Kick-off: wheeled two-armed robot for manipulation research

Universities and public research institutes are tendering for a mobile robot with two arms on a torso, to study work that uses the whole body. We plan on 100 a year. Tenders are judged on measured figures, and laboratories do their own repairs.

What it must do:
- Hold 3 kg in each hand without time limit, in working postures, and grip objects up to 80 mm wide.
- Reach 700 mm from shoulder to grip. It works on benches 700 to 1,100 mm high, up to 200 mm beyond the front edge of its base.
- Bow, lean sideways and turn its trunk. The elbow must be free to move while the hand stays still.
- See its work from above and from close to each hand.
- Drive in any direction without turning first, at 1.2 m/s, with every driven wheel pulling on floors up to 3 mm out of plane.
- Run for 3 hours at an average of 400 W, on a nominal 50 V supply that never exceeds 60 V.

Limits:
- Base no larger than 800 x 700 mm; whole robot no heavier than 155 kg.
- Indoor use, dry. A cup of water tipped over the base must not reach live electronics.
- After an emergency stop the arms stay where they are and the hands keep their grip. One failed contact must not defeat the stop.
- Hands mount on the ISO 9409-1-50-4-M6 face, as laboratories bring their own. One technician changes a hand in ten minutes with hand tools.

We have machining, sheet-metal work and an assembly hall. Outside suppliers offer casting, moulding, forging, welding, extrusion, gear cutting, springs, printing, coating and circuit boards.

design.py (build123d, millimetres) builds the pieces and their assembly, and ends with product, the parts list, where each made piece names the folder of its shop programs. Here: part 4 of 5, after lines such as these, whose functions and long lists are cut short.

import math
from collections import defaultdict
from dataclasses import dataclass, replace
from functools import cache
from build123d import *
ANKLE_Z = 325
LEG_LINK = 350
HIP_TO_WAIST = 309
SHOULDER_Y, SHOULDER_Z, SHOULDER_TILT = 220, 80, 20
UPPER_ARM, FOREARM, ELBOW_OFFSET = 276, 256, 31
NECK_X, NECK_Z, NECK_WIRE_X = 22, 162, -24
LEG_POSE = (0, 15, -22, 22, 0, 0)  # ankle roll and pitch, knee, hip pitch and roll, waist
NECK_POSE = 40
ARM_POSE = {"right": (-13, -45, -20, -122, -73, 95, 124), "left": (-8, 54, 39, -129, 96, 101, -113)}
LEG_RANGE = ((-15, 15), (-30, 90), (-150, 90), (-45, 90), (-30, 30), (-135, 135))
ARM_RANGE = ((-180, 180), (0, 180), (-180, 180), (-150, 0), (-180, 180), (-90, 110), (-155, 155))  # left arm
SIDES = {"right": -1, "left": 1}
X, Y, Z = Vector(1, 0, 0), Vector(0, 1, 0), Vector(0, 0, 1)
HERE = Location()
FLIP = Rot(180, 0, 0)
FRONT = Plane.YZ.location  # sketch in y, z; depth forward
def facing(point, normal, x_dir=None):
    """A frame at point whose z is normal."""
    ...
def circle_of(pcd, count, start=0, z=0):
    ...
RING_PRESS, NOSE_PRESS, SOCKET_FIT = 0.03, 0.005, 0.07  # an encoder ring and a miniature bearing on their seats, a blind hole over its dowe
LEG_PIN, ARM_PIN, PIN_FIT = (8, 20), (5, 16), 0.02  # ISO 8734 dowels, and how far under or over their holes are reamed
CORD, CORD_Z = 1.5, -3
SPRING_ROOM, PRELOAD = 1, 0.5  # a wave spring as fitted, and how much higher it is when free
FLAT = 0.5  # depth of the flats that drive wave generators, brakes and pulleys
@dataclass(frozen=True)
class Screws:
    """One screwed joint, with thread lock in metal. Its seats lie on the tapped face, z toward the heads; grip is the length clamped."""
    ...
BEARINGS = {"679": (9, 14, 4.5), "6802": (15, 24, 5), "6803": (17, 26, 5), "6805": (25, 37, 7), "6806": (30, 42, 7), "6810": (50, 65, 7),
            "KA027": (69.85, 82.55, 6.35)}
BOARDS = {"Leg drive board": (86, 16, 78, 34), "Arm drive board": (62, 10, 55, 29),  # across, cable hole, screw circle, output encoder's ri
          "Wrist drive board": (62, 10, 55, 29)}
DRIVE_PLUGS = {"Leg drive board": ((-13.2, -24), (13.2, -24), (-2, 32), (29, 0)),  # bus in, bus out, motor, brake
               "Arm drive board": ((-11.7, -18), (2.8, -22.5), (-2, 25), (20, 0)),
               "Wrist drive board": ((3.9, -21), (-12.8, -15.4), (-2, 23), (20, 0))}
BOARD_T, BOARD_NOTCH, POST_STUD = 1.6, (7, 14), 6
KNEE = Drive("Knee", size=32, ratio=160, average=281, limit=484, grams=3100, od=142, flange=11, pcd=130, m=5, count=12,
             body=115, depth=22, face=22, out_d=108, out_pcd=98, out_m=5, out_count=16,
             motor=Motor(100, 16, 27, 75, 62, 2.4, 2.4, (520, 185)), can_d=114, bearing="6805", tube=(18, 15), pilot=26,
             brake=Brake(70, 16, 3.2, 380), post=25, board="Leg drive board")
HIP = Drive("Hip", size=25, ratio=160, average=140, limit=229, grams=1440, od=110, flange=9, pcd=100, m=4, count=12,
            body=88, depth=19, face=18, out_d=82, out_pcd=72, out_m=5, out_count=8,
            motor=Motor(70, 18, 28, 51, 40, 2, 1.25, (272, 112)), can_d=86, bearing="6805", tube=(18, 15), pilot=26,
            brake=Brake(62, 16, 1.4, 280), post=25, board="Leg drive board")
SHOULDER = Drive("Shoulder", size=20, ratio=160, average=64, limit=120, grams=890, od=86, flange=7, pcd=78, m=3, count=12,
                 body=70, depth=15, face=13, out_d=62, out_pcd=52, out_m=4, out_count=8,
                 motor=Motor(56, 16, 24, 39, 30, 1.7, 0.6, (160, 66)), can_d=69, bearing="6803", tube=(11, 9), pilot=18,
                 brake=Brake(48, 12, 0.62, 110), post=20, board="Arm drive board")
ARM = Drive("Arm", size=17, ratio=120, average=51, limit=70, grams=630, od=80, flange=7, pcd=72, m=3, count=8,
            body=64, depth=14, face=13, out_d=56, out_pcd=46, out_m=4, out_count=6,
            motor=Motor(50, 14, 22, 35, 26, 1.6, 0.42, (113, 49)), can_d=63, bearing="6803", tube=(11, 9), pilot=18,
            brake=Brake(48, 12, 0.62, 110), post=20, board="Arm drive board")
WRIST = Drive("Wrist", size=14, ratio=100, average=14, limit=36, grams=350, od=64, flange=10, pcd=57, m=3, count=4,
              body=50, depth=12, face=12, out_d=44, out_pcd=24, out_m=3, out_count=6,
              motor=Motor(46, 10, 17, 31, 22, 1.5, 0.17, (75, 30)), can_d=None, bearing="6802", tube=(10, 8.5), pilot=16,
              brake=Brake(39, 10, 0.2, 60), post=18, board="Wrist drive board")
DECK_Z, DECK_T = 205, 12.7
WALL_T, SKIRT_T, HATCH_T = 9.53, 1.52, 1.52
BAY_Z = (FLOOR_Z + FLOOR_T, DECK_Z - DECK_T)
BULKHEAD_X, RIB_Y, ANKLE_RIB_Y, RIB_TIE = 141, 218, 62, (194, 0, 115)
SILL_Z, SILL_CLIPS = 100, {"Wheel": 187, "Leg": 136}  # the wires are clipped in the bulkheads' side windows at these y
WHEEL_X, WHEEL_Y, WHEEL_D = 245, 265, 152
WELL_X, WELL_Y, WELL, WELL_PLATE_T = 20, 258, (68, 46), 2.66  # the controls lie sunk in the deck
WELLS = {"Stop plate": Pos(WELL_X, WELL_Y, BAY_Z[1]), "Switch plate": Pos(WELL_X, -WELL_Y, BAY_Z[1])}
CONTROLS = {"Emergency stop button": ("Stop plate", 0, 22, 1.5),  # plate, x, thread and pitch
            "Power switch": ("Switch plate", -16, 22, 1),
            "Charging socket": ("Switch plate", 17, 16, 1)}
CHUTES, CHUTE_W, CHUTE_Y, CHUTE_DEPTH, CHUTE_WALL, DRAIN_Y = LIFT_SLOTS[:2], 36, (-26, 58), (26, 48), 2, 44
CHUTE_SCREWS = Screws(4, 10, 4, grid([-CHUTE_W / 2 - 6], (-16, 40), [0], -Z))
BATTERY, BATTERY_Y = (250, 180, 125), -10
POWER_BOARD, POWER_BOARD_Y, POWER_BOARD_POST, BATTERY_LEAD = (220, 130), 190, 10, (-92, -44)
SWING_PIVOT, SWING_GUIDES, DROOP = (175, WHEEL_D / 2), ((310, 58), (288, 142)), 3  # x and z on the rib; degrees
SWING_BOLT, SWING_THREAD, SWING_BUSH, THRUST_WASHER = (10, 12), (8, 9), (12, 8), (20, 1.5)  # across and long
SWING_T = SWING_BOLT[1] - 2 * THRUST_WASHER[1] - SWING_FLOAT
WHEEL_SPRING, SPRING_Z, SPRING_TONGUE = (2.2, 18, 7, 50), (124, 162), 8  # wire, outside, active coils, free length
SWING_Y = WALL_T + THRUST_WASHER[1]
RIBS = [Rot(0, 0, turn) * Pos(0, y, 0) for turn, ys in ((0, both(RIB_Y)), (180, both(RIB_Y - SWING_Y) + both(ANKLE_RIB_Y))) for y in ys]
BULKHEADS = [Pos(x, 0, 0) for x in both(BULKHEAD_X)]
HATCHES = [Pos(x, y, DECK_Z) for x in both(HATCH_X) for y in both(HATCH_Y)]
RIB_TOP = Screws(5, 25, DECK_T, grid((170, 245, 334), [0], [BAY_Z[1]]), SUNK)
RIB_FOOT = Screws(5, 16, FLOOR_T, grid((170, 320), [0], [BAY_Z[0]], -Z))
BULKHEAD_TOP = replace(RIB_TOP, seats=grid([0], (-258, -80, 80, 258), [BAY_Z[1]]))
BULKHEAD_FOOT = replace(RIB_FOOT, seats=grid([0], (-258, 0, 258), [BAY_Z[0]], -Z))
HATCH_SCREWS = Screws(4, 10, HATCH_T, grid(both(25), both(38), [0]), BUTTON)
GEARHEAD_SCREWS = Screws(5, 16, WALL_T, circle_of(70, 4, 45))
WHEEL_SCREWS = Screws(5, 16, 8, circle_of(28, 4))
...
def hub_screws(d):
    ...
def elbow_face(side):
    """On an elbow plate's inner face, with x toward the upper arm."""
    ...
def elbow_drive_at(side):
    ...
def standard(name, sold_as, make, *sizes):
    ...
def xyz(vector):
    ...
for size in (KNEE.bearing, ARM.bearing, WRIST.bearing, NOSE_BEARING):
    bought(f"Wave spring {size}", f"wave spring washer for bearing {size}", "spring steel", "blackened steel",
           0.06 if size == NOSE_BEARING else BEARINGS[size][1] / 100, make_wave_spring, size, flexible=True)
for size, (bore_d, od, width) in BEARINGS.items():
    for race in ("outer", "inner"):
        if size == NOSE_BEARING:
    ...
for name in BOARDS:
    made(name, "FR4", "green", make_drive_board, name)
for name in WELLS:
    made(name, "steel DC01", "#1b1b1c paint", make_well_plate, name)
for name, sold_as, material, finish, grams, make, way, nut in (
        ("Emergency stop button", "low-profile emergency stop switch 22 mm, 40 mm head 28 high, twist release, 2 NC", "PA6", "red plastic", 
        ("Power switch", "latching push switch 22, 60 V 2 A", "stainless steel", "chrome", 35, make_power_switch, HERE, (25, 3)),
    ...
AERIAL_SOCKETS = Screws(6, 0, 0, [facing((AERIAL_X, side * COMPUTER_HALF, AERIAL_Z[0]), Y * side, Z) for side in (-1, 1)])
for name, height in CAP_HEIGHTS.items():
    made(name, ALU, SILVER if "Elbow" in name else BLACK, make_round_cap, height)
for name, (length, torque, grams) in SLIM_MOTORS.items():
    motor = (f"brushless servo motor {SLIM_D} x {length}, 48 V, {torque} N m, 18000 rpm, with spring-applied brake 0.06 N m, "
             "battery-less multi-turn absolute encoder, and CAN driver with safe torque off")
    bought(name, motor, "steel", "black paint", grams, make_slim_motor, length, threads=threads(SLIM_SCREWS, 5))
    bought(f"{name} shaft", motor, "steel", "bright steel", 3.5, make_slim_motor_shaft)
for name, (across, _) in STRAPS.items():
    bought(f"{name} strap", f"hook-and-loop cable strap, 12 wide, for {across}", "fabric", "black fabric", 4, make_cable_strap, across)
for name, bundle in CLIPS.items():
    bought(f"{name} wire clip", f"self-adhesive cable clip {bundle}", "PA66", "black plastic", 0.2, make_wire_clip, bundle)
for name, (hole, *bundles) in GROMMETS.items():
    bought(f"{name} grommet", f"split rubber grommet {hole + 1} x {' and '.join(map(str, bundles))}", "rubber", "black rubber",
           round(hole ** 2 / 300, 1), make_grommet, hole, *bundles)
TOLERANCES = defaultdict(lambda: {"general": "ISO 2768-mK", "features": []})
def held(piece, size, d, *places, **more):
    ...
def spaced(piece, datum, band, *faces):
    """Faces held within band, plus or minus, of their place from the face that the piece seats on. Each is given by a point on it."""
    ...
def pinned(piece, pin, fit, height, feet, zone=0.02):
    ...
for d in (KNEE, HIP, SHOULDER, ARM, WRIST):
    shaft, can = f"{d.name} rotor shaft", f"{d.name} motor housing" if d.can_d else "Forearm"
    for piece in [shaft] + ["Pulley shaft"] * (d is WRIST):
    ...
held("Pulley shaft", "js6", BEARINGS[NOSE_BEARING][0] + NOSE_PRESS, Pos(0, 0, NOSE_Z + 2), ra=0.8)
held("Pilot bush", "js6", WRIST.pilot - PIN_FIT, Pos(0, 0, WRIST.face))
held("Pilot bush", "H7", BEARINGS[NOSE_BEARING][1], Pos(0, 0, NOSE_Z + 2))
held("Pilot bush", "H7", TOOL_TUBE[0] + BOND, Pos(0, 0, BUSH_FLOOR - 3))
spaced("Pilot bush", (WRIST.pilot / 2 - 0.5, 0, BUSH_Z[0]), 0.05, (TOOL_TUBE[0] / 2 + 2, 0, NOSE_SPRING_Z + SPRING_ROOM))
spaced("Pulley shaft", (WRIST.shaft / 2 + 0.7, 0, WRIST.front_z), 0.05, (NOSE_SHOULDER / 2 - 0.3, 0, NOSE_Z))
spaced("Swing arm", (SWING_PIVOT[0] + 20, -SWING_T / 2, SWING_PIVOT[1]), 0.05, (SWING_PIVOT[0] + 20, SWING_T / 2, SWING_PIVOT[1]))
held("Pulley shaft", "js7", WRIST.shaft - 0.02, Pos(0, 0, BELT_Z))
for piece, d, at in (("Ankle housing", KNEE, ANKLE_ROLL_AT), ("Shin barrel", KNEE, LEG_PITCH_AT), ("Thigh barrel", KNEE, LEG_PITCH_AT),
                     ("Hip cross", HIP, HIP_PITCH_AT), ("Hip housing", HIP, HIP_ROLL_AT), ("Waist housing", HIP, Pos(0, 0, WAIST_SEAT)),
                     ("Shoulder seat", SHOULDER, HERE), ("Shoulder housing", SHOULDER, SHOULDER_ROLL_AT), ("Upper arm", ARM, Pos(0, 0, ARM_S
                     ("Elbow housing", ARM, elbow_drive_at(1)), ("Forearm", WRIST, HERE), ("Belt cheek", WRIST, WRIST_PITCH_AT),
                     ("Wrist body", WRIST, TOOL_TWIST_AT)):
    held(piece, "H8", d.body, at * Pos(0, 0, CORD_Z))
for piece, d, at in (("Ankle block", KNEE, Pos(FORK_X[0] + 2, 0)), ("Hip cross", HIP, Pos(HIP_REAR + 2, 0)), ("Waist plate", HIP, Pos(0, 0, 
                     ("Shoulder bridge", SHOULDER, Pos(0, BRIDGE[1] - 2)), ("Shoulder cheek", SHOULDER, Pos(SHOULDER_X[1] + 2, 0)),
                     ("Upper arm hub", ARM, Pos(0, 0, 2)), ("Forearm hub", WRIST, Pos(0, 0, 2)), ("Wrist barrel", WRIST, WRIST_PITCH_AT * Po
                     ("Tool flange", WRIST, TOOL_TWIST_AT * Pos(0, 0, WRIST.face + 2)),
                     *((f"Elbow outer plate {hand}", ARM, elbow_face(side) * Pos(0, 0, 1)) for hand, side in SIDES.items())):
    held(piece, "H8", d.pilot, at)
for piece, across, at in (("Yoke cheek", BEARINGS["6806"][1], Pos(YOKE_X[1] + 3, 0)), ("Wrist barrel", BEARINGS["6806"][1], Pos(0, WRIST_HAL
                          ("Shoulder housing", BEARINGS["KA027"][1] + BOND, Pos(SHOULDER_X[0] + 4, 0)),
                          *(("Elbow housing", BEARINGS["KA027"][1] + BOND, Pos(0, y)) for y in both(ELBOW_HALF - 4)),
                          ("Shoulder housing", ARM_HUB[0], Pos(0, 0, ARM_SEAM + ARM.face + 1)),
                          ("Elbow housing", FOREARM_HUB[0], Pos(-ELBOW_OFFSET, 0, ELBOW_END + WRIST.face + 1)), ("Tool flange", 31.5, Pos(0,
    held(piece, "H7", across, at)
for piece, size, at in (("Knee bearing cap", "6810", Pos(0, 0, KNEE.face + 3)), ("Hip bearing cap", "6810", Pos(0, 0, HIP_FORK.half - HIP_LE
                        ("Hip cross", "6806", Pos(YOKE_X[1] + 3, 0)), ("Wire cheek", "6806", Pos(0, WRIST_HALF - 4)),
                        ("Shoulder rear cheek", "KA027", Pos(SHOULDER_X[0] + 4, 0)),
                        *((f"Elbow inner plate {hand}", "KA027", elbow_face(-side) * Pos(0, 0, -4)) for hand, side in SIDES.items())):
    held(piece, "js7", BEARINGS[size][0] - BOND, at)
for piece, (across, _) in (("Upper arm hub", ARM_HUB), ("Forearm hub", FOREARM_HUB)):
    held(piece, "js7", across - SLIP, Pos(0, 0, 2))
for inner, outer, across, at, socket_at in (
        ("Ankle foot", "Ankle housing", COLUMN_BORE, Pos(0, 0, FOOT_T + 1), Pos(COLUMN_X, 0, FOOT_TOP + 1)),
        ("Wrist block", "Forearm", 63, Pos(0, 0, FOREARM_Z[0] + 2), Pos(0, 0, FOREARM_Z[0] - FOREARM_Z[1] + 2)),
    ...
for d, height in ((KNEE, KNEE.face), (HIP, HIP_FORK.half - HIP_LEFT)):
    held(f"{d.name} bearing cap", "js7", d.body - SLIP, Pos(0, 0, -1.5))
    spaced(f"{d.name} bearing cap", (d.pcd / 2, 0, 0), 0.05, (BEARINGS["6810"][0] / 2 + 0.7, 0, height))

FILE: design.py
for piece, x, z, right, left in (("Ankle block", FORK_X[0] + 6, 25, ANKLE_FORK.half, ANKLE_FORK.half), ("Hip cross", HIP_FRONT - 3, 0, HIP_SEAT, HIP_LEFT),
                                 *((f"{link.name} barrel", link.middle, LAP[0] - 10, LEG_HALF, LEG_HALF) for link in (SHIN, THIGH)),
                                 *((f"{link.name} web", link.web_x + 12, link.top + 14, link.fork.half, link.fork.half) for link in (SHIN, THIGH))):
    spaced(piece, (x, -right, z), 0.05, (x, left, z))
for link in (SHIN, THIGH):
    pinned(f"{link.name} barrel", LEG_PIN, -PIN_FIT, 10, link.lap_pins(1), zone=0.025)
    for hand, side in SIDES.items():
        pinned(f"{link.name} plate {hand}", LEG_PIN, SOCKET_FIT, 17, link.lap_pins(side))
        pinned(f"{link.name} plate {hand}", ARM_PIN, -PIN_FIT, 5, link.web_pins(side))
        pinned(f"{link.name} web", ARM_PIN, SOCKET_FIT, 12, link.web_pins(side))
TOLERANCES["together"] = [["Shoulder seat", "Front frame plate"], ["Shoulder seat", "Rear frame plate"], ["Shoulder bridge", "Shoulder cheek"],
                          *(["Upper arm", f"Elbow outer plate {hand}"] for hand in SIDES)]
for fork, root in ((ANKLE_FORK, "Ankle block"), (KNEE_FORK, "Shin web"), (HIP_FORK, "Thigh web")):
    held(f"{fork.name} cheek left", "H7", BEARINGS["6810"][1], Pos(0, fork.half + 3))
    spaced(f"{fork.name} cheek left", (0, fork.half, fork.radius - 2), 0.05, (0, fork.half + 7.5, BEARINGS["6810"][1] / 2 - 1))
    held(f"{fork.name} cheek right", "H8", fork.drive.pilot, Pos(0, -fork.half - 2))
    TOLERANCES["together"] += [[root, f"{fork.name} cheek {hand}"] for hand in SIDES]  # with a mandrel through both cheeks


# ================================================================ assembly, from the floor up
PLACES, BODIES = defaultdict(list), defaultdict(list)
ORDER, JOINS, JOINTS, STOPS, SPRINGS, COUPLES, DRIVES, TOOLS, HARNESSES = ([] for _ in range(9))
UNITS, LINKS, HOLDS = {}, {}, {}  # drives, links and wire holders by name, for the wiring


@dataclass(frozen=True)
class Bench:
    """A frame on a body, and the list of assembly steps that work there adds to."""
    body: str
    frame: Location
    steps: list

    def at(self, where):
        return replace(self, frame=self.frame * where)

    def aside(self):
        return replace(self, steps=[])

    def beside(self, other):
        return replace(self, steps=other.steps)

    def point(self, *p):
        return xyz((self.frame * Pos(*p)).position)

    def way(self, v):
        return xyz((self.frame * Pos(Vector(v))).position - self.frame.position)

    def copy(self, piece, at=HERE):
        PLACES[piece].append(self.frame * at)
        BODIES[self.body].append(f"{piece}-{len(PLACES[piece])}")
        return BODIES[self.body][-1]

    def step(self, copies, way=Z, travel=60):
        self.steps.append({"put": copies, "from": self.way(way), "travel": travel} if self.steps else {"put": copies})
        return copies

    def put(self, piece, way=Z, travel=60, at=HERE):
        return self.step([self.copy(piece, at)], way, travel)[0]

    def mount(self, group, name, way, travel=60):
        self.steps.append({"group": name, "steps": group.steps})
        self.step(["@" + name], way, travel)

    def screw(self, *sets):
        for screws in sets:
            piece, by_way = standard(screws.name, screws.standard, make_screw, screws.head, screws.m, screws.length), defaultdict(list)
            for s in screws.seats:
                by_way[tuple(xyz(Plane(s).z_dir))].append(self.copy(piece, s * Pos(0, 0, screws.grip)))
            for way, copies in by_way.items():
                self.step(copies, way, screws.length + screws.reach)
        return self.steps[-1]["put"]

    def fix(self, piece, way, *screws, travel=60):
        copy = self.put(piece, way, travel)
        self.screw(*screws)
        return copy

    def pin(self, host, size, *feet):
        join("press", *((self.at(at).put(f"Dowel {size[0]}x{size[1]}", Z, size[1] + 5), host) for at in feet))

    def board(self, piece, seats, height, screwed=None):
        self.step([self.copy(f"Standoff M2.5x{height}", s) for s in seats], Z, 10)
        return self.at(Pos(0, 0, height)).fix(piece, Z, screwed or Screws(2.5, 6, BOARD_T, seats))

    def hinge(self, name, moves, at=HERE, axis=Z, angle=0, limits=None):
        """Adds a joint, and gives the bench of the link that it moves, turned to the pose."""
        JOINTS.append({"name": name, "type": "hinge", "on": self.body, "moves": moves, "at": self.at(at).point(0, 0, 0), "axis": self.at(at).way(axis)})
        if limits:
            JOINTS[-1]["range"] = [end - angle for end in limits]
        LINKS[moves] = replace(self, body=moves, frame=self.frame * at * Location((0, 0, 0), tuple(axis), angle))
        return LINKS[moves]

    def on(self, other):
        return replace(self, body=other.body)


def join(kind, *pairs):
    JOINS.extend([a, b, kind] for a, b in pairs)


def driven(joint, by, rated, peak, speed, brake=False):
    DRIVES.append({"joint": joint, "by": by, "rated": rated, "peak": peak, "speed": speed, "brake": brake})


def fit_bearing(bench, size, outer, inner, way):
    """Both rings in one step; gives the outer and the inner copy."""
    return bench.step([bench.on(outer).copy(f"Bearing {size} outer ring"), bench.on(inner).copy(f"Bearing {size} inner ring")], way)


def build_input(d, joint, case, shaft_piece):
    """An input shaft takes its front bearing on the press's anvil. Gives its bench, the shaft and that bearing's outer ring."""
    rotor = case.hinge(f"{joint} input", f"{joint} input").aside()
    shaft = rotor.put(shaft_piece)
    outer, inner = fit_bearing(rotor.at(Pos(0, 0, d.front_z)), d.bearing, case, rotor, Z)
    join("press", (inner, shaft))
    return rotor, shaft, outer


def fit_reducer(d, joint, case, output, rotor, shaft, outer):
    """case: the bench at the flange seat; output: the bench at the output face. The finished input slides in and is bonded. Gives the output."""
    parts = case.step([case.copy(f"{d.name} reducer housing"), output.copy(f"{d.name} reducer output", Pos(0, 0, -d.face)),
                       rotor.copy(f"{d.name} wave generator"), case.copy(f"{d.name} reducer seal")])
    axis = next(j for j in JOINTS if j["name"] == joint)
    sense = round(Vector(axis["axis"]).dot(Vector(case.way(Z)))) * (1 if axis["on"] == case.body else -1)
    COUPLES.append({"follows": f"{joint} input", "drive": joint, "ratio": -sense * d.ratio, "between": [parts[2], parts[1]], "unit": True})
    if "elbow" not in joint:  # there the wires pass beside the reducer
        size = f"{d.body - 2 * CORD:g}x{CORD}"
        case.put(standard(f"O-ring {size}", f"ORING {size}", make_o_ring, d.body - 2 * CORD), -Z, at=Pos(0, 0, CORD_Z))
    case.mount(rotor, f"{joint} input", -Z)
    join("glue", (shaft, parts[2]), (outer, parts[0]))
    return parts[1]


def fit_drive(d, joint, housing, output, speed, stop=None, bridge=0):
    """Builds a joint drive aside, its motor first, and screws it into its housing. The forearm is its own motor's housing."""
    case = housing.aside() if d.can_d else housing
    rotor, shaft, outer = build_input(d, joint, case, f"{d.name} rotor shaft")
    magnets = rotor.put(f"{d.name} rotor", -Z, at=Pos(0, 0, d.stator_z))
    motor, wound = case.beside(rotor), case.aside()
    can = wound.put(f"{d.name} motor housing" if d.can_d else "Forearm")
    stator = wound.put(f"{d.name} stator", at=Pos(0, 0, d.stator_z))
    motor.mount(wound, f"{joint} motor", -Z, 90)  # the press's nest centres it, until the rear bearing is in
    _, inner = fit_bearing(rotor.at(Pos(0, 0, d.rear_z + SPRING_ROOM)), d.bearing, case, rotor, -Z)
    motor.put(f"Wave spring {d.bearing}", -Z, at=Pos(0, 0, d.rear_z))  # preloads both rotor bearings
    rear = motor.at(Pos(0, 0, d.rear_z) * FLIP)
    brake, _ = rear.step([rear.copy(f"Brake body {d.brake.od}"), rear.on(rotor).copy(f"Brake disc {d.brake.od}")])
    motor.screw(d.brake_screws)
    fast_ring = rotor.put(f"Rotor encoder ring {d.shaft}", -Z, at=Pos(0, 0, d.board_z))  # the shaft's nose still stands on the anvil
    flange = fit_reducer(d, joint, case, output, rotor, shaft, outer)
    case.screw(d.can_screws if d.can_d else d.flange_screws)
    tube = case.on(output).put(f"{d.name} cable tube", Z, 120)
    slow_ring = case.on(output).put(f"Output encoder ring {d.shaft}", -Z, at=Pos(0, 0, d.ring_z))
    rear, posts = rear.beside(case), circle_of(BOARDS[d.board][2], 3, 60)
    board = rear.board(d.board, posts, d.post, Screws(2.5, 6, BOARD_T, posts[:1] if bridge else posts))
    if bridge:
        fit_wire_bridge(f"{joint} board", rear.at(Pos(0, 0, d.post + BOARD_T)), bridge)
    join("press", (inner, shaft), (fast_ring, shaft), (slow_ring, tube))
    join("glue", (tube, flange), (magnets, shaft), (stator, can))
    if d.can_d:
        housing.mount(case, f"{joint} drive", Z, 110)
        housing.screw(replace(d.flange_screws, seats=[s for s in d.flange_screws.seats if not stop or s not in d.stop_screws.seats]))
    if stop:
        housing.fix(stop, Z, d.stop_screws)
    driven(joint, [stator, magnets], *d.torques(d.motor.torque), speed, True)
    UNITS[joint] = {"drive": d, "bench": case, "board": board, "stator": stator, "brake": brake}


def fit_pulley(bench, teeth, shaft, way):
    pulley = bench.put(f"Pulley {teeth}", way)
    bench.put("Set screw", X, 8, facing((shaft / 2 - FLAT + SET_SCREW[1], 0, 0), X))
    return pulley


def fit_belt_reducer(joint, housing, output, tube=False):
    case = housing.aside()
    rotor, shaft, outer = build_input(WRIST, joint, case, "Pulley shaft")
    flange = fit_reducer(WRIST, joint, case, output, rotor, shaft, outer)
    _, inner = fit_bearing(case.at(Pos(0, 0, NOSE_Z)), NOSE_BEARING, output, rotor, Z)
    case.on(output).put(f"Wave spring {NOSE_BEARING}", at=Pos(0, 0, NOSE_SPRING_Z))  # preloads both bearings
    bush = case.on(output).put("Pilot bush")
    join("press", (inner, shaft))
    join("glue", (bush, flange))
    pulley = fit_pulley(case.on(rotor).at(Pos(0, 0, BELT_Z)), PULLEY_TEETH[0], WRIST.shaft, -Z)
    if tube:
        join("glue", (case.on(output).put("Tool cable tube", at=Pos(0, 0, TOOL_TUBE_END)), bush))
        fit_grommet(f"{joint} output", case.on(output).at(Pos(0, 0, BUSH_Z[1] - GROMMET_T / 2)), "Tool", bush)
    housing.mount(case, f"{joint} reducer", Z)
    housing.screw(WRIST.flange_screws)
    return pulley


def fit_slim_motor(joint, name, face):
    spindle = face.hinge(f"{joint} motor", f"{joint} motor")
    motor = face.step([face.copy(name), spindle.copy(f"{name} shaft")], -Z, 90)
    face.screw(SLIM_SCREWS)
    pulley = fit_pulley(spindle.at(Pos(0, 0, 10.75)), PULLEY_TEETH[1], SLIM_SHAFT, Z)
    driven(joint, motor, *WRIST.torques(SLIM_MOTORS[name][1] * PULLEY_TEETH[0] / PULLEY_TEETH[1]), 360, True)
    UNITS[joint] = {"bench": face.at(Pos(0, 0, -SLIM_MOTORS[name][0])), "copy": motor[0]}
    return pulley


def fit_belt(joint, housing, centres, small, large):
    belt = housing.copy(f"Belt {BELTS[centres]}", Pos(0, 0, BELT_Z))
    housing.steps.append({"put": [belt], "in_place": "wound"})  # endless, and looped over the large pulley's flange
    COUPLES.append({"follows": f"{joint} motor", "drive": f"{joint} input", "between": [small, large], "belt": belt})


def fit_servo(name, case, horn, at, way):
    UNITS[name] = {"bench": case.at(at), "copy": case.copy("Servo case", at)}
    return case.at(at).step([UNITS[name]["copy"], horn.copy("Servo horn", at)], way)


def fit_grommet(name, bench, size, host):
    """A second bundle's hold is named with a 2."""
    grommet = bench.put(f"{size} grommet", Z, 12)
    for hold, y in zip((name, f"{name} 2"), grommet_ways(GROMMETS[size][1:])):
        HOLDS[hold] = {"by": grommet, "at": bench.point(0, y, 0), "along": bench.way(Z)}
    join("press", (grommet, host))


def on_board(joint):
    return UNITS[joint]["bench"].at(Pos(0, 0, UNITS[joint]["drive"].board_z) * FLIP)


def fit_board_grommet(joint, size, steps_of):
    fit_grommet(f"{joint} board", on_board(joint).beside(steps_of).at(Pos(0, 0, GROMMET_T / 2)), size, UNITS[joint]["board"])


def fit_wire_bridge(name, foot, height):
    plate = foot.board("Wire bridge", WIRE_BRIDGE_SCREWS.seats, height, WIRE_BRIDGE_SCREWS)
    fit_grommet(name, foot.at(Pos(0, 0, height + GROMMET_T / 2)), "Arm", plate)


def fit_clip(name, foot, size, host):
    bench = foot.at(Pos(0, 0, CLIPS[size] / 2 + 1))
    HOLDS[name] = {"by": bench.put(f"{size} wire clip", Z, 15), "at": bench.point(0, 0, 0), "along": bench.way(X)}
    join("glue", (HOLDS[name]["by"], host))

def fit_swing_arm(name, rib, side):
    """rib: the bench of a rear wheel's rib; side: its outer face. Gives the arm's bench."""
    swing = rib.on(rib.hinge(name, name, Pos(SWING_PIVOT[0], side * SWING_Y, SWING_PIVOT[1]), Y, 0, (0, DROOP)))
    bolts, group = swing_bolts(side).seats, swing.aside()
    arm = group.put("Swing arm", at=Pos(0, side * (SWING_Y + (SWING_T - WALL_T) / 2)))
    join("press", (group.at(bolts[0]).put("Swing bush", Z, 15, Pos(0, 0, THRUST_WASHER[1] + (SWING_T - SWING_BUSH[1]) / 2)), arm))
    rib.step([rib.copy("Thrust washer", at) for at in bolts], Y * side, 10)
    rib.mount(group, name, Y * side, 20)
    rib.step([rib.copy("Thrust washer", at * Pos(0, 0, SWING_BOLT[1] - THRUST_WASHER[1])) for at in bolts], Y * side, 10)
    _, *guides = rib.step([rib.copy("Shoulder screw", at) for at in bolts], Y * side, 25)
    ends = [(WHEEL_X, side * (SWING_Y + WALL_T) / 2, z) for z in SPRING_Z]
    spring = rib.copy("Wheel spring", Pos(ends[0]))
    rib.steps.append({"put": [spring], "path": [rib.way(Z * 2), rib.way(Y * 30 * side)]})
    rib.put("Spring seat", Z, 40, Pos(0, side * WALL_T))
    rib.screw(SPRING_SEAT_SCREWS[side])
    SPRINGS.append({"copy": spring, "from": [swing.body, rib.point(*ends[0])], "to": [rib.body, rib.point(*ends[1])]})
    STOPS.extend({"joint": name, "at": angle, "between": [arm, guide]} for angle, guide in zip((0, DROOP), guides))
    return swing


def build_base():
    base = LINKS["base"] = Bench("base", Rot(0, 0, -90), ORDER)
    base.put("Floor plate")
    base.step([base.copy("Bulkhead", at) for at in BULKHEADS])
    base.screw(BULKHEAD_FOOT.at(*BULKHEADS))

    def sill(way, y):
        return base.at(facing((way * BULKHEAD_X, y, SILL_Z), Z, X * way))

    fit_clip("leg sill", sill(-1, SILL_CLIPS["Leg"]), "Leg", "Bulkhead-1")
    for k, at in enumerate(RIBS):
        if abs(at.position.Y) < RIB_Y / 2:
            base.at(at).fix("Chassis rib", Z, RIB_FOOT, travel=200)
            continue
        way, side = (1 if k < 2 else -1), round(at.position.Y / RIB_Y)
        name = f"{'front' if way > 0 else 'rear'} {'left' if side > 0 else 'right'} wheel"
        unit = base.aside()
        unit.put("Chassis rib" if way > 0 else "Rear wheel rib", at=at)
        if way < 0:
            unit = unit.on(fit_swing_arm(name.replace("wheel", "swing"), unit.at(at), -side))
        face = unit.at(facing((way * WHEEL_X, side * (RIB_Y - WALL_T / 2), WHEEL_D / 2), Y * side, Z))
        wheel = unit.hinge(name, name, Pos(way * WHEEL_X, side * (WHEEL_Y - 4), WHEEL_D / 2), Y).at(facing((0, 0, 0), Y * side, Z))
        motor = face.step([face.copy("Wheel motor"), wheel.copy("Wheel motor flange")], -Z)
        face.screw(replace(GEARHEAD_SCREWS, grip=WALL_T if way > 0 else SWING_T))
        tyre = wheel.fix(f"Mecanum wheel {'right' if way == side else 'left'}", Z, WHEEL_SCREWS)  # the rollers on the floor form a diamond
        base.mount(unit, name, Z, 220)
        base.screw(RIB_FOOT.at(at))
        fit_clip(name, sill(way, side * SILL_CLIPS["Wheel"]), "Wheel", f"Bulkhead-{1 + (way > 0)}")
        driven(name, motor, 7.1, 21, 1500, True)
        UNITS[name] = {"bench": face, "copy": motor[0], "tyre": tyre}
    base.at(Pos(0, BATTERY_Y, BAY_Z[0])).fix("Battery", Z, BATTERY_SCREWS, travel=200)
    base.at(Pos(0, POWER_BOARD_Y, BAY_Z[0])).board("Power board", POWER_BOARD_POSTS, POWER_BOARD_POST)
    deck = base.aside()
    deck.put("Deck")
    for at in CHUTES:
        deck.at(at).fix("Drip chute", -Z, CHUTE_SCREWS)
    for plate, well in WELLS.items():
        deck.at(well).fix(plate, -Z, WELL_SCREWS)
    for piece, (plate, x, _, _) in CONTROLS.items():
        faces = [deck.at(WELLS[plate] * Pos(x, 0, z)) for z in (0, -WELL_PLATE_T)]
        way = -1 if piece == "Charging socket" else 1  # the socket goes in from behind
        flange, nut = faces[::way]
        UNITS[piece] = {"bench": flange, "copy": flange.put(piece, Z * way)}
        nut.put(f"{piece} nut", -Z * way, at=HERE if way > 0 else FLIP)
    base.mount(deck, "deck", Z)
    base.screw(RIB_TOP.at(*RIBS), BULKHEAD_TOP.at(*BULKHEADS))
    base.step([base.copy("Hatch", at) for at in HATCHES])
    base.screw(HATCH_SCREWS.at(*HATCHES))
    return base


def close_fork(fork, cheeks, root, link, cap_y):
    """Takes the link that was built aside between the fork's cheeks, and caps it once it is wired."""
    cheeks.pin(root, LEG_PIN, *fork.root_pins(-1))
    right = cheeks.fix(f"{fork.name} cheek right", -Y, fork.root_screws(-1))
    fit_grommet(f"{fork.name} cheek", cheeks.at(fork.wire_at * Pos(0, 0, 2)), "Leg", right)
    cheeks.mount(link, link.body, Y, 180)
    cheeks.at(fork.output_at).screw(cheek_screws(fork))
    link = link.beside(cheeks)
    cap = link.at(facing((0, cap_y, 0), Y, X)).fix(f"{fork.drive.name} bearing cap", Z, fork.drive.cap_screws)
    _, inner = fit_bearing(link.at(facing((0, fork.half, 0), Y)), "6810", cheeks, link, Z)  # its outer ring floats in the cheek
    join("glue", (inner, cap))
    cheeks.pin(root, LEG_PIN, *fork.root_pins(1))
    cheeks.fix(f"{fork.name} cheek left", Y, fork.root_screws(1))


def build_leg(base):
    joints = iter(zip(("ankle roll", "ankle pitch", "knee", "hip pitch", "hip roll", "waist"), (X, Y, Y, Y, X, Z), LEG_POSE, LEG_RANGE))

    def next_link(parent, body, height=0):
        name, axis, angle, limits = next(joints)
        return parent.hinge(name, body, Pos(0, 0, height), axis, angle, limits)

    ankle = next_link(base, "ankle fork", ANKLE_Z)
    shin = next_link(ankle, "shin")
    thigh = next_link(shin, "thigh", LEG_LINK)
    cross = next_link(thigh, "hip", LEG_LINK)
    yoke = next_link(cross, "waist column")
    chest = next_link(yoke, "chest", HIP_TO_WAIST)

    column = base.at(Pos(0, 0, ANKLE_Z))
    base.at(Pos(COLUMN_X, 0, DECK_Z)).fix("Ankle foot", Z, FOOT_SCREWS)
    column.fix("Ankle housing", Z, COLUMN_SCREWS.at(Pos(COLUMN_X, 0, FOOT_TOP)))
    output = ankle.at(ANKLE_ROLL_AT * Pos(0, 0, KNEE.face))
    fit_drive(KNEE, "ankle roll", column.at(ANKLE_ROLL_AT), output, 120, "Ankle stop")
    ankle.put("Ankle block", X)
    output.screw(ANKLE_BLOCK_SCREWS)

    forks = [(ANKLE_FORK, ankle, "Ankle block-1"), (KNEE_FORK, shin.at(Pos(0, 0, LEG_LINK)), "Shin web-1"),
             (HIP_FORK, thigh.at(Pos(0, 0, LEG_LINK)), "Thigh web-1")]
    for link, bench, joint, (fork, cheeks, root) in zip((SHIN, THIGH), (shin.aside(), thigh.aside()), ("ankle pitch", "knee"), forks):
        barrel = bench.put(f"{link.name} barrel")
        fit_grommet(f"{link.name} barrel", bench.at(Pos(link.middle, 28, LAP[1] - 2)), "Leg", barrel)
        fit_drive(KNEE, joint, bench.at(LEG_PITCH_AT), cheeks.at(fork.output_at), 120)
        for hand, side in SIDES.items():
            bench.pin(barrel, LEG_PIN, *link.lap_pins(side))
            bench.pin(bench.fix(f"{link.name} plate {hand}", Y * side, link.lap_screws(side)), ARM_PIN, *link.web_pins(side))
        clip_at = facing((link.fork.wire_at.position.X, LEG_HALF - PLATE_T + PLATE_POCKET, link.top - 30), -Y, Z)
        fit_clip(f"{link.name} plate", bench.at(clip_at), "Leg", f"{link.name} plate left-1")
        bench.fix(f"{link.name} web", Z, link.web_screws(-1), link.web_screws(1))
        close_fork(fork, cheeks, root, bench, LEG_HALF)

    hip = cross.aside()
    output = hip.at(HIP_ROLL_AT * Pos(0, 0, HIP.face))
    housing = yoke.beside(hip).put("Hip housing")
    fit_grommet("Hip housing", yoke.beside(hip).at(Pos(-110, 0, YOKE_Z[0] - 8)), "Leg", housing)
    fit_drive(HIP, "hip roll", yoke.beside(hip).at(HIP_ROLL_AT), output, 180)
    trunnion = hip.put("Hip cross", X)
    output.screw(HIP.output_screws(20, 12))
    fit_drive(HIP, "hip pitch", hip.at(HIP_PITCH_AT), forks[2][1].at(HIP_FORK.output_at), 180)
    close_fork(*forks[2], hip, HIP_LEFT)
    top = yoke.aside()
    top.put("Yoke plate")
    top.fix("Waist housing", Z, WAIST_SCREWS)
    yoke.mount(top, "yoke", Z)
    yoke.screw(YOKE_SCREWS)
    _, inner = fit_bearing(cross.at(facing((YOKE_X[1], 0, 0), X)), "6806", yoke, cross, Z)
    join("glue", (inner, trunnion))
    yoke.fix("Yoke cheek", X, YOKE_CHEEK_SCREWS)
    fit_drive(HIP, "waist", yoke.at(Pos(0, 0, WAIST_SEAT)), chest.at(Pos(0, 0, WAIST_PLATE_Z[0])), 180, "Waist stop")
    fit_board_grommet("waist", "Leg board", UNITS["waist"]["bench"])
    return chest, forks


def build_chest(chest):
    plate = chest.aside()
    plate.pin(plate.put("Waist plate"), LEG_PIN, WAIST_PIN)
    chest.mount(plate, "waist plate", Z)
    chest.screw(HIP.output_screws(16, 9).at(Pos(0, 0, WAIST_PLATE_Z[0])))
    fit_grommet("waist output", chest.at(Pos(0, 0, WAIST_PLATE_Z[1] - GROMMET_T / 2)), "Waist", "Waist plate-1")
    waist, top, seats = frame_plate_screws(1)
    chest.fix("Front frame plate", X, waist)
    for hand, side in SIDES.items():
        mount = chest.at(shoulder_pitch_at(side)).aside()
        mount.pin(mount.put("Shoulder seat"), ARM_PIN, *SEAT_PINS[-1], *SEAT_PINS[1])
        chest.mount(mount, f"{hand} shoulder seat", -X)
    chest.screw(seats)
    neck = chest.hinge("neck pan", "neck", Pos(NECK_X, 0, NECK_Z), Z, 0, (-30, 30))
    roof = chest.aside()
    roof.put("Top plate")
    driven("neck pan", fit_servo("neck pan", roof, neck.at(Pos(-NECK_X, 0, -NECK_Z)), PAN_AT, -Z), 0.8, 4, 270)
    roof.screw(PAN_SCREWS)
    chest.mount(roof, "top plate", -X, 100)
    chest.screw(top)
    chest.at(CHEST_BOARD_AT).board("Chest board", CHEST_BOARD_POSTS, 10)
    shell = chest.fix("Belly shell", X, BELLY_SCREWS, travel=100)
    join("glue", (chest.at(belly_panel_at()).put("Belly panel"), shell))
    front = chest.aside()
    panel = front.put("Chest panel")
    join("glue", (front.put("Light diffuser", -X, at=FRONT * Pos(0, 0, FACE_X)), panel))
    front.at(LIGHT_AT).fix("Light board", -Z, LIGHT_SCREWS)
    chest.mount(front, "chest panel", X)
    chest.screw(PANEL_SCREWS)
    chest.fix("Rear frame plate", -X, *frame_plate_screws(-1))
    chest.fix("Chest hood", Z, HOOD_SCREWS, travel=130)
    return neck


def close_chest(chest, neck):
    controller = chest.at(CONTROLLER_AT)
    UNITS["motion computer"] = {"bench": controller, "copy": controller.fix("Motion computer", Z, CONTROLLER_SCREWS)}
    chest.fix("Back shell", -X, BACK_SCREWS, SHELL_SCREWS, travel=100)
    chest.step([chest.copy("Standoff M4x30", s) for s in COMPUTER_POSTS], -X)
    chest.fix("User computer", -X, Screws(4, 10, 4, COMPUTER_POSTS).at(Pos(-30, 0, 0)))
    chest.at(HUB_AT).fix("USB hub", Z, HUB_SCREWS)
    chest.at(ADAPTER_AT).fix("Network adapter", Z, HUB_SCREWS)
    for socket in AERIAL_SOCKETS.seats:
        chest.at(socket).put("Aerial", Z, 12)
    neck.fix("Neck cradle", Z, CRADLE_SCREWS)
    head = neck.hinge("neck tilt", "head", HERE, Y, NECK_POSE, (-20, 90))
    driven("neck tilt", fit_servo("neck tilt", neck, head, TILT_AT, X), 0.8, 4, 270)
    neck.screw(TILT_SCREWS)
    head.fix("Head bracket", Z, HEAD_SCREWS)
    camera = head.at(HEAD_CAMERA_AT)
    UNITS["head camera"] = {"bench": camera, "copy": camera.fix("Head camera", -Z, CAMERA_SCREWS)}


def build_arm(chest, hand):
    side, tilt, links = SIDES[hand], math.radians(SHOULDER_TILT), [chest]
    chain = (("shoulder pitch", "shoulder fork", (0, side * SHOULDER_Y, SHOULDER_Z), Vector(0, math.cos(tilt), side * math.sin(tilt))),
             ("shoulder roll", "shoulder", (0, 0, 0), X), ("arm twist", "upper arm", (0, 0, 0), Z),
             ("elbow", "elbow link", (ELBOW_OFFSET, 0, -UPPER_ARM), Y), ("forearm twist", "forearm", (-ELBOW_OFFSET, 0, -FOREARM), Z),
             ("wrist pitch", "wrist", (0, 0, 0), Y), ("tool twist", "hand", (0, 0, 0), Z))
    for (joint, body, offset, axis), angle, limits in zip(chain, ARM_POSE[hand], ARM_RANGE):
        limits = sorted(side * end for end in limits) if axis == X else limits
        links.append(links[-1].hinge(f"{hand} {joint}", f"{hand} {body}", Pos(*offset), axis, angle, limits))
    fork, shoulder, upper, elbow, forearm, wrist, tool = links[1].at(fork_frame(side)), *links[2:]

    output = fork.at(facing((0, BRIDGE[1], 0), -Y, X))
    fit_drive(SHOULDER, f"{hand} shoulder pitch", chest.at(shoulder_pitch_at(side)), output, 180, bridge=BRIDGE_POSTS["shoulder pitch"])
    bridge = fork.put("Shoulder bridge", -Y)
    output.screw(SHOULDER.output_screws(16, 7.5))
    fit_clip(f"{hand} bridge", fork.at(facing((28, BRIDGE[0] + 5, 0), -Y, X)), "Arm", bridge)
    fork.pin(bridge, ARM_PIN, *BRIDGE_PINS)
    output = fork.at(FRONT * Pos(0, 0, SHOULDER_X[1]))
    fit_grommet(f"{hand} shoulder cheek", output.at(Pos(48.5, 0, 1.8)), "Arm", fork.fix("Shoulder cheek", X, BRIDGE_SCREWS[1]))
    group = shoulder.aside()
    housing = group.put("Shoulder housing")
    fit_drive(SHOULDER, f"{hand} shoulder roll", group.at(SHOULDER_ROLL_AT), output, 180)
    outer, _ = fit_bearing(group.at(facing((SHOULDER_X[0] + 1.5, 0, 0), X)), "KA027", shoulder, fork, -Z)
    fork.mount(group, f"{hand} shoulder", -X, 20)
    output.screw(SHOULDER.output_screws(16, 7.5))
    join("glue", (outer, housing))
    fork.fix("Shoulder rear cheek", -X, BRIDGE_SCREWS[-1])  # its spigot slides into the inner ring

    group = upper.aside()
    group.pin(group.put("Upper arm"), ARM_PIN, *ELBOW_PINS[side])
    output = shoulder.beside(group).at(Pos(0, 0, ARM_SEAM + ARM.face))
    fit_drive(ARM, f"{hand} arm twist", group.at(Pos(0, 0, ARM_SEAM)), output, 180, bridge=BRIDGE_POSTS["arm twist"])
    output.fix("Upper arm hub", Z, hub_screws(ARM))
    fit_wire_bridge(f"{hand} arm twist output", output.at(HUB_BRIDGE_AT), BRIDGE_POSTS["hub"])
    shoulder.mount(group, f"{hand} upper arm", -Z)
    shoulder.screw(TWIST_SCREWS)

    plate = upper.fix(f"Elbow outer plate {hand}", Y * side, ELBOW_PLATE_SCREWS[side])
    group, output = elbow.aside(), upper.at(elbow_face(side))
    fit_clip(f"{hand} elbow plate", output.at(facing((40, 0, 6), -Z, -X)), "Arm", plate)
    housing = group.put("Elbow housing")
    fit_clip(f"{hand} forearm twist output", group.at(facing((-ELBOW_OFFSET - 4, 0, ELBOW_ROOF), -Z, (-1, 3 * side, 0))), "Arm", housing)
    fit_drive(ARM, f"{hand} elbow", group.at(elbow_drive_at(side)), output, 180)
    outer, _ = fit_bearing(group.at(facing((0, -side * (ELBOW_HALF - 1.5), 0), Y * side)), "KA027", elbow, upper, -Z)
    upper.mount(group, f"{hand} elbow", -Y * side, 100)
    output.screw(ARM.output_screws(12, 3.8))
    join("glue", (outer, housing))
    upper.fix(f"Elbow inner plate {hand}", -Y * side, ELBOW_PLATE_SCREWS[-side])

    about = Rot(0, 0, 90 + 90 * side)  # the belt lies on the outer side of either arm
    forearm, barrel = forearm.at(about), wrist.at(about)
    group = forearm.aside()
    output = elbow.beside(group).at(Pos(-ELBOW_OFFSET, 0, FOREARM_Z[1] + WRIST.face - FOREARM))
    fit_drive(WRIST, f"{hand} forearm twist", group.at(FOREARM_DRIVE_AT), output, 360)
    output.fix("Forearm hub", Z, hub_screws(WRIST))
    elbow.mount(group, f"{hand} forearm", -Z)
    elbow.screw(FOREARM_HUB_SCREWS.at(Pos(-ELBOW_OFFSET, 0)))
    fit_board_grommet(f"{hand} forearm twist", "Arm board", elbow)
    build_wrist(hand, forearm, barrel, wrist, tool)
    build_gripper(hand, tool)


def build_wrist(hand, forearm, barrel, wrist, tool):
    forearm.fix("Wrist block", -Z, FOREARM_END_SCREWS)
    joint, group = f"{hand} wrist pitch", forearm.aside()
    group.put("Belt cheek")
    output = barrel.at(WRIST_PITCH_AT * Pos(0, 0, WRIST.face))
    large = fit_belt_reducer(joint, group.at(WRIST_PITCH_AT), output)
    fit_belt(joint, group.at(WRIST_PITCH_AT), PITCH_BELT, fit_slim_motor(joint, "Pitch motor", group.at(PITCH_MOTOR_AT)), large)
    forearm.mount(group, f"{hand} belt cheek", -Y)
    forearm.screw(WRIST_CHEEK_SCREWS[-1])
    barrel.put("Wrist barrel", Y)
    output.screw(WRIST.output_screws(12, 6.5))
    _, inner = fit_bearing(barrel.at(facing((0, WRIST_HALF - 1, 0), -Y)), "6806", wrist, forearm, -Z)
    group = forearm.aside()
    cheek = group.put("Wire cheek")
    fit_clip(f"{hand} wire cheek", group.at(facing((0, WRIST_HALF + 11, 45), -Y, -Z)), "Hand", cheek)
    forearm.mount(group, f"{hand} wire cheek", Y)
    forearm.screw(WRIST_CHEEK_SCREWS[1])
    join("glue", (inner, cheek))

    joint = f"{hand} tool twist"
    wrist.fix("Wrist lid", -Z, NECK_SCREWS)
    group, motor, output = wrist.aside(), wrist.aside(), tool.at(TOOL_TWIST_AT * Pos(0, 0, WRIST.face))
    group.put("Wrist body")
    group.screw(PORT_SCREW)
    large = fit_belt_reducer(joint, group.at(TOOL_TWIST_AT), output, tube=True)
    plate = motor.put("Motor plate")
    sleeve = motor.put("Motor sleeve", Z, 90, Pos(TOOL_BELT, 0, TOOL_MOTOR_Z))
    join("glue", (sleeve, plate))
    small = fit_slim_motor(joint, "Tool motor", motor.at(TOOL_MOTOR_AT))
    fit_grommet(f"{hand} sleeve", motor.at(facing((TOOL_BELT - SLEEVE_BORE / 2, 0, SLEEVE_HOLE_Z), -X, Z * SIDES[hand])), "Sleeve", sleeve)
    group.mount(motor, f"{hand} tool motor", Z, 20)
    fit_belt(joint, group.at(TOOL_TWIST_AT), TOOL_BELT, small, large)  # in the open body; the plate is then drawn out to tension it
    group.screw(MOTOR_PLATE_SCREWS)
    wrist.mount(group, f"{hand} wrist body", -Z, 100)
    wrist.screw(WRIST_LID_SCREWS)
    tool.put("Tool flange", -Z)
    output.screw(WRIST.output_screws(12, 6.5))

def build_gripper(hand, flange):
    """It is built and timed on the bench, and goes onto its hub as a unit."""
    UNITS[f"{hand} sensor"] = {"bench": flange, "copy": flange.fix("Force sensor", -Z, SENSOR_SCREWS)}
    flange.fix("Gripper hub", -Z, PALM_SCREWS)
    tool = flange.aside()
    tool.put("Gripper base")
    tool.step([tool.copy("Standoff M3x30", s) for s in PALM_POSTS], -Z)
    tool.put("Gripper cover", -Z)
    works, turn = tool.aside(), math.degrees(STROKE / (MODULE * PINION_TEETH / 2))
    TOOLS.append({"on": works.put("Rail plate"), "at": tool.point(0, 0, GRIP_Z), "payload_kg": 3})  # between the pads
    spindle = works.hinge(f"{hand} gripper", f"{hand} pinion", HERE, Z, GRIP_POSE, (0, round(turn, 1)))
    shut = STROKE * GRIP_POSE / turn
    driven(f"{hand} gripper", fit_servo(f"{hand} gripper", works, spindle, GRIP_SERVO_AT, -Z), 1.3, 4, 270)
    works.screw(GRIP_SERVO_SCREWS)
    pinion = spindle.fix("Pinion", -Z, PINION_SCREWS)
    tool.mount(works, f"{hand} gripper works", -Z)
    tool.screw(RAIL_PLATE_SCREWS)
    for name, half in ((f"{hand} finger A", tool), (f"{hand} finger B", tool.at(Rot(0, 0, 180)))):
        JOINTS.append({"name": name, "type": "slide", "on": tool.body, "moves": name, "at": half.point(CARRIAGE_X, RAIL_Y, RACK_TOP + 6),
                       "axis": half.way(-X), "range": [-shut, STROKE - shut]})
        jaw = replace(half, body=name).at(Pos(-shut, 0))
        _, carriage = half.step([half.copy("Finger rail"), jaw.copy("Finger carriage")], -Z)
        half.screw(replace(RAIL_SCREWS, seats=RAIL_SCREWS.seats[:2]), replace(RAIL_SCREWS, seats=RAIL_SCREWS.seats[2:]))
        half.steps[-1]["aside"] = {carriage: half.way(-38 * X)}
        STOPS.append({"joint": name, "at": -shut, "between": [carriage, *half.screw(RAIL_STOP)]})
        COUPLES.append({"follows": name, "drive": f"{hand} gripper", "ratio": STROKE / turn, "between": [jaw.put("Jaw rack", -Z), pinion]})
        finger = jaw.fix("Finger", -Z, FINGER_SCREWS)
        join("glue", (jaw.put("Finger pad", -X, 15), finger))
    tool.fix("Camera bracket", -X, BRACKET_SCREWS)
    camera = tool.at(CAMERA_AT)
    UNITS[f"{hand} camera"] = {"bench": camera, "copy": camera.fix("Wrist camera", -X, CAMERA_SCREWS)}
    flange.mount(tool, f"{hand} gripper", -Z, 30)
    flange.screw(GRIPPER_SCREWS)


def fit_covers(base, forks):
    """After the wiring is in and the joints' zeros are set."""
    base.at(Pos(0, 0, ANKLE_Z)).fix("Ankle cap", -X, ANKLE_CAP_SCREWS, travel=150)
    for fork, cheeks, _ in forks:
        for side in (-1, 1):
            cheeks.at(fork.cover_frame(side)).fix(f"{fork.name} cover", Z, fork.cover_screws)
    LINKS["waist column"].at(facing((HIP_CASE_END, 0, 0), -X, Z)).fix("Hip cap", Z, HIP_CAP_SCREWS)
    for n, (hand, side) in enumerate(SIDES.items(), 1):
        fork, upper = LINKS[f"{hand} shoulder fork"].at(fork_frame(side) * FRONT), LINKS[f"{hand} upper arm"]
        fork.at(Pos(0, 0, SHOULDER_X[1] + SHOULDER_CHEEK_T)).fix("Shoulder cover", Z, SHOULDER_LID_SCREWS, travel=20)
        fork.at(Pos(0, 0, SHOULDER_X[0] - SHOULDER_CHEEK_T) * FLIP).fix("Shoulder cap", Z, round_cap_screws(), travel=20)
        for piece, way in (("Elbow outer cap", side), ("Elbow inner cap", -side)):
            upper.at(elbow_face(way) * Pos(0, 0, ELBOW_PLATE_T) * Rot(0, 0, 60)).fix(piece, Z, round_cap_screws(), travel=30)
        forearm = LINKS[f"{hand} forearm"].at(Rot(0, 0, 90 + 90 * side))
        forearm.fix("Belt cover", -Y, BELT_COVER_SCREWS, travel=30)
        forearm.at(facing((0, WRIST_HALF + WIRE_CHEEK_T, 0), Y, Z)).fix("Wrist cap", Z, WRIST_CAP_SCREWS, travel=20)
        join("press", (LINKS[f"{hand} wrist"].put("Sleeve plug", Z, 15, Pos(TOOL_BELT, 0, SLEEVE_TOP)), f"Motor sleeve-{n}"))
        for name, (across, z) in STRAPS.items():
            link = LINKS[f"{hand} {name.lower()}"]
            strap = link.copy(f"{name} strap", Pos(0, 0, z))
            HOLDS[link.body] = {"by": strap, "at": link.point(-across / 2 - USB_D, 0, z), "along": link.way(-Z)}
            ORDER.append({"put": [strap], "in_place": "wound"})
            join("tie", (strap, f"{name}-{n}"))
    base.fix("Front skirt", X, skirt_screws(1), travel=520)  # with it off, fuses and battery are reached from the sides
    base.fix("Rear skirt", -X, skirt_screws(-1), travel=200)


def build_robot():
    base = build_base()
    chest, forks = build_leg(base)
    neck = build_chest(chest)
    for hand in SIDES:
        build_arm(chest, hand)
    fit_covers(base, forks)
    close_chest(chest, neck)


build_robot()


# BAT    battery, 42 to 58 V, 30 A, fused and switched in its BMS by the power switch; to the power board. It is charged at 6 A through its own port.
# +48V   relays K1 and K2 in series, 20 A: four wires from drive board to drive board up the leg, to the chest board.
#        There 6.3 A on two wires to each arm's five drive boards; from the last of them 3 A to the two wrist motors.
# GND    returns all rails of a bus. Leg: 22.8 A on six wires and 5 A pins, 4.75 A each with all three fuses at their rating.
#        Arm: 6.9 A on two wires and 6 A pins, 4.1 A each at the fuse. Hand: 4.4 A on two wires and 3 A pins, 2.45 A each at the fuse.
# SAFE   relays K3 and K4 in series, 3.5 A: it alone feeds the 20 brakes and wakes the gate drivers, and no motor can feed it back.
# W1..4  relay K5 and 7.5 A each: the wheel motors, whose drivers, brakes and encoders are built in.
# AUX    5 A, always on: motion computer, user's computer with its USB units, light, and the chest board's converter.
# +12V   3.3 A from that converter, always on: force sensors, grippers and neck. A stop doesn't open the grippers.
# Stop   one contact of the button drops K1 and K3, the other K2 and K4: the bridges shut off, and the brakes fall in and take the energy.
#        The wheels ramp down into the battery when SAFE falls, and K5 opens 1.5 s later. The power board closes the relays again only on
#        command, once it has seen each contact open and has charged the rails through resistors.
# CAN    four FD lines from the motion computer, each a twisted pair that ends in 120 ohms: down the leg to the power board (which has a slow
#        bus of its own to the wheels), along either arm to its gripper, and to the neck. Ethernet joins the computers.
# Twist  at waist, shoulder pitch and the three twists the bus is gripped on both sides of the joint, and lies loose and slack for 130 to 165
#        between the grips: 1250 degrees a metre at most, where its fine-stranded wires bear 2500 or more. Only the CAN pair is laid up.
# A drive board feeds its motor from J3 and its brake from J4, and reads both encoder rings with chips on its underside.
PLUG_H, ALL_RUNS = 20, range(4)
THIN_PAIR = {"kind": "2x0.14 twisted pair, PTFE flex torsion cable", "d": 1.6}  # two thin-walled wires with a lay of 20 and no jacket
WHEEL_PAIR = {"kind": "2x0.34 twisted pair, PTFE", "d": 2.3}
MOTOR_LEADS = {"Knee": (2, 18, 15, 110, 55), "Hip": (2, 18, 12, 105, 55), "Shoulder": (1, 20, 5, 85, 45),  # wires a phase, gauge, amps;
               "Arm": (1, 20, 3.6, 82, 42), "Wrist": (1, 22, 2.5, 85, 45)}  # lengths of the motor's and the brake's leads


def wire(net, gauge, colour, amps):
    return net, f"AWG{gauge} {colour} PTFE", amps


def pair(plus, minus, gauge, amps):
    return [wire(plus, gauge, "red", amps), wire(minus, gauge, "black", amps)]


def flex(*wires):
    """Fine-stranded, for the way through the joints."""
    return [(net, f"{size} flex", amps) for net, size, amps in wires]


def can_pair(*names, kind=THIN_PAIR):
    return [(">".join(name + end for name in names), kind, 0.05) for end in "HL"]


def arm_bus(rail, feeds, amps, return_gauge, *line):
    """The two returns carry what all three rails bring."""
    out = [*[wire(rail, 22, "red", amps / feeds)] * feeds, wire("+12V", 24, "orange", 1), wire("SAFE", 24, "violet", 0.9)]
    return flex(*out, *returns(out, 2, return_gauge)) + can_pair(*line or ["CAN"])


def returns(out, count, gauge):
    return [wire("GND", gauge, "black", round(sum(amps for _, _, amps in out) / count, 2))] * count


def servo_bus(line):
    return flex(*pair("+12V", "GND", 24, 1)) + can_pair(line)


LEG_FEEDS = [*[wire("+48V", 20, "red", 4.4)] * 4, wire("AUX", 20, "orange", 2.5), wire("SAFE", 22, "violet", 2.7)]
LEG_BUS = flex(*LEG_FEEDS, *returns(LEG_FEEDS, 6, 20)) + can_pair("CAN")
ARM_BUS, HAND_BUS = arm_bus("+48V", 2, 5, 20), arm_bus("+48V", 1, 2.5, 22)


def plug(board, ref, **more):
    return {"board": board, "ref": ref, **more}


def socket(bench, copy, by, at, out, row, **more):
    return {"on": copy, "by": by, "at": bench.point(*at), "out": bench.way(out), "row": bench.way(row), **more}


def socket_of(unit, at, out, row, by="JST PH 4", **more):
    return socket(UNITS[unit]["bench"], UNITS[unit]["copy"], by, at, out, row, **more)


def via(bench, *points):
    return [bench.point(*p) for p in points]


def harness(name, lengths, start, way, end, wires, after=None, braid=()):
    """way: points and holds in turn; lengths: free, from hold to hold; wires: pin by pin, or a ready-made cable; braid: the sleeved runs."""
    holds, runs = {}, [["a", lengths[0]]]
    for item in [*way, "b"]:
        if isinstance(item, dict):
            holds[hold := f"h{len(runs)}"] = item
            runs[-1].append(hold)
            runs.append([hold, lengths[len(runs)]])
        else:
            runs[-1].append(item)
    entry = {"name": name, "ends": {"a": start, "b": end}, "holds": holds,
             "runs": [{"via": run, "cover": "braid"} if k in braid else run for k, run in enumerate(runs)]}
    if isinstance(wires, dict):
        entry["cables"] = [{**wires, "from": "a", "to": "b"}]
    else:
        entry["wires"] = [[net, f"a.{pin}", f"b.{pin}", size, amps] for pin, (net, size, amps) in enumerate(wires, 1) if isinstance(size, str)]
        cores = [(kind, [net, str(pin), str(pin), "yellow" if net.endswith("H") else "green", amps])
                 for pin, (net, kind, amps) in enumerate(wires, 1) if isinstance(kind, dict)]
        entry["cables"] = [{**kind, "from": "a", "to": "b", "cores": [high, low]} for (kind, high), (_, low) in zip(cores[::2], cores[1::2])]
    HARNESSES.append({**entry, "after": after} if after else entry)


def along_axis(joint):
    d = UNITS[joint]["drive"]
    return via(UNITS[joint]["bench"], (0, 0, d.face), (0, 0, d.stator_z))


def through_tube(joint, n, height=PLUG_H + 5):
    """From a drive's output along its axis, through the hold at its board if it has one, and over to plug n."""
    x, y = DRIVE_PLUGS[UNITS[joint]["drive"].board][n - 1]
    pcb = on_board(joint)
    return [*along_axis(joint), HOLDS.get(f"{joint} board", pcb.point(0, 0, 8)), pcb.point(x / 2, y / 2, height)]


def wire_drive(joint):
    unit, pcb = UNITS[joint], on_board(joint)
    d, board = unit["drive"], unit["board"]
    notch, (_, _, (x, y), (brake_x, _)) = BOARDS[d.board][0] / 2 - 4, DRIVE_PLUGS[d.board]
    leads, gauge, amps, motor_lead, brake_lead = MOTOR_LEADS[d.name]
    harness(f"{joint} motor", [motor_lead], socket(unit["bench"], unit["stator"], "lead", (d.lead_r, 0, d.wall_z + 0.5), -Z, Y, pitch=1.4),
            via(pcb, (d.lead_r + 1, 1, -d.post + 4), (max(notch, d.lead_r), 3.5, 0), (notch - 3, 8, PLUG_H - 4), (x + 12, y - 5, PLUG_H + 5)),
            plug(board, "J3", fitted_in_place=True),
            [wire(net, gauge, colour, amps / leads) for net, colour in zip("UVW", ("red", "white", "blue")) for _ in range(leads)], board)
    harness(f"{joint} brake", [brake_lead], socket(pcb.at(Rot(0, 0, -25)), unit["brake"], "lead", (d.brake.od / 2, 0, 6 - d.post), X, Y, pitch=1.1),
            via(pcb, (notch + 1, -4, -3), (notch, -2, 8), (brake_x + 4, 0, 15)), plug(board, "J4"), pair("SAFE", "BRAKE", 24, 0.15), board)


def link_drives(inner, lengths, way, outer, wires, after, plugged, threaded=1, braid=()):
    """From bus out to bus in. One end is threaded through bare, and plugged at a later step."""
    ends = [plug(UNITS[joint]["board"], ref, keyed="label") for joint, ref in ((inner, "J2"), (outer, "J1"))]
    ends[threaded].update(after=plugged, fitted_in_place=True)
    harness(f"bus to {outer}", lengths, ends[0], way, ends[1], wires, after, braid)


def wire_base():
    base, board, top = LINKS["base"], "Power board-1", BAY_Z[0] + BATTERY[2] + 2.5
    near, far = BATTERY_Y + BATTERY[1] / 2, BATTERY_Y - BATTERY[1] / 2

    def over_battery(x):
        strips = [{"by": "tape", "on": "Battery-1", "at": base.point(x, y, top), "along": base.way(-Y)} for y in (near - 16, far + 16)]
        return [base.point(x, near + 30, top - 15), *strips, base.point(x, far - 30, top - 8)]

    def tied(n, face):
        """To the bar under the window of rib n, on its left (1) or right (-1) face."""
        x, y, z = (RIBS[n - 1] * Pos(*RIB_TIE)).position
        rib = ("Chassis rib-1", "Chassis rib-2", "Rear wheel rib-1", "Rear wheel rib-2", "Chassis rib-3")[n - 1]
        return {"tie": rib, "at": base.point(x, y + face * (WALL_T / 2 + 3.1), z), "along": base.way(X * math.copysign(1, x))}

    harness("battery", [100], socket(base, "Battery-1", "XT90", (BATTERY_LEAD[0], near, 110), Y, X), via(base, (BATTERY_LEAD[0], 132, 100)),
            plug(board, "J1"), pair("BAT", "GND", 10, 30)[::-1], board)
    harness("power switch", [185], socket_of("Power switch", (0, 0, -37), -Z, X, "solder", pitch=5.5), via(base, (2, -235, 112), (0, -160, 104)),
            socket(base, "Battery-1", "JST PH 2", (0, far, 108), -Y, X), pair("ON", "RETURN", 24, 0.1), "@deck")
    harness("charging socket", [195], socket_of("Charging socket", (0, 0, -12), -Z, X, "solder", pitch=7.6), via(base, (40, -238, 122), (44, -170, 106)),
            socket(base, "Battery-1", "XT30", (45, far, 108), -Y, X), pair("CHARGE", "GND", 18, 6), "@deck")
    harness("stop button", [120], socket_of("Emergency stop button", (0, 0, -47), -Z, X, "screw", pitch=5), via(base, (0, 270, 98)),
            plug(board, "J2"), pair("COILS", "STOPA", 24, 0.1) + pair("COILS", "STOPB", 24, 0.1), "@deck")
    for n, (name, x, rib, lengths) in enumerate((("rear left", -20, 3, [165, 60, 170]), ("rear right", 8, 4, [150, 150, 230, 60, 170]),
                                                 ("front right", 34, 1, [150, 150, 190, 65, 175]), ("front left", 60, 2, [125, 65, 175])), 1):
        way, side = (1 if "front" in name else -1), SIDES[name.split()[1]]
        start = over_battery(x) if side < 0 else via(base, (x + 30 * way, 150, 98))
        harness(f"{name} wheel", lengths, plug(board, f"J{n + 3}", keyed="label"),
                [*start, HOLDS[f"{name} wheel"], tied(rib, -side),
                 *via(base, (way * (WHEEL_X - 10), side * 180, 130), (way * WHEEL_X, side * 115, 148))],
                socket_of(f"{name} wheel", (30, 0, -120), X, Y, "JST VH 5"),
                [*pair(f"W{n}", "GND", 18, 4.5), wire("SAFE", 22, "violet", 0.01), *can_pair("WHEEL", kind=WHEEL_PAIR)], board, ALL_RUNS)
    harness("bus to ankle roll", [140, 95, 280], plug(board, "J3"),
            [*via(base, (-66, 158, 95), (-100, 162, 108)), HOLDS["leg sill"], *via(base, (-168, 105, 110)), tied(5, 1),
             *via(base, (-238, ANKLE_RIB_Y, 135), (COLUMN_X - 12, 15, 180), (COLUMN_X - 30, 0, ANKLE_Z - 70), (COLUMN_X - 52, -18, ANKLE_Z - 30))],
            plug(UNITS["ankle roll"]["board"], "J1", after="@ankle roll drive", keyed="label"), LEG_BUS, board, ALL_RUNS)


def wire_leg():
    def under_cover(fork, cheeks, joint):
        return [HOLDS[f"{fork.name} cheek"], *via(cheeks.at(fork.output_at), (fork.wire - 9, 0, 14.5), (9, 0, 14.5)), *through_tube(joint, 1)]

    ankle, hip, yoke = LINKS["ankle fork"], LINKS["hip"], LINKS["waist column"]
    link_drives("ankle roll", [260, 310], [*through_tube("ankle roll", 2)[::-1], *via(ankle, (FORK_X[0] + 20, -8, 0), (-ANKLE_FORK.wire, -40, 0)),
                               *under_cover(ANKLE_FORK, ankle, "ankle pitch")], "ankle pitch", LEG_BUS, "Ankle block-1", "@shin")
    for link, inner, outer, plugged in ((SHIN, "ankle pitch", "knee", "@thigh"), (THIGH, "knee", "hip pitch", "@hip")):
        bench, (x, _, z) = LINKS[link.name.lower()], link.fork.wire_at.position
        link_drives(inner, [150, link.top - 141, 160, 270],
                    [*via(bench, (25, 60, 5), (link.middle + 4, 42, 44), (link.middle, 28, 66)), HOLDS[f"{link.name} barrel"],
                     HOLDS[f"{link.name} plate"],
                     *via(bench, (x, 15, link.top + 8), (x, -22, link.top + 11), (x, -30, link.top + 22), (x, -42, LEG_LINK + z - 2)),
                     *under_cover(link.fork, bench.at(Pos(0, 0, LEG_LINK)), outer)], outer, LEG_BUS, f"@{bench.body}", plugged, braid=(1, 2))
    link_drives("hip pitch", [320], [*via(hip, (15, 59, 12), (6, 52, -14), (-22, 47, -12), (-46, 40, 0), (-48, 10, 0), (-58, 0, 0)),
                                     *through_tube("hip roll", 1)], "hip roll", LEG_BUS, "@hip", "@hip")
    # Plugged to the waist drive on the bench; its tail is led down ahead of the drive, and plugged behind the hip cap.
    link_drives("hip roll", [170, 130], [*via(yoke, (-194, 23, 2), (-180, 5, 42), (-160, 0, 47.5), (-122, 0, 47.5), (-110, 0, 60)), HOLDS["Hip housing"],
                             *via(yoke, (-98, 0, 92), (-45, 0, 92), (-20, 16, 97))], "waist", LEG_BUS, UNITS["waist"]["board"], "@waist drive", threaded=0)
    harness("bus to chest", [60, 130, 39], plug(UNITS["waist"]["board"], "J2", keyed="label"), [*through_tube("waist", 2, 32)[::-1], HOLDS["waist output"]],
            plug("Chest board-1", "J1", after="Chest board-1", fitted_in_place=True), LEG_BUS, UNITS["waist"]["board"])
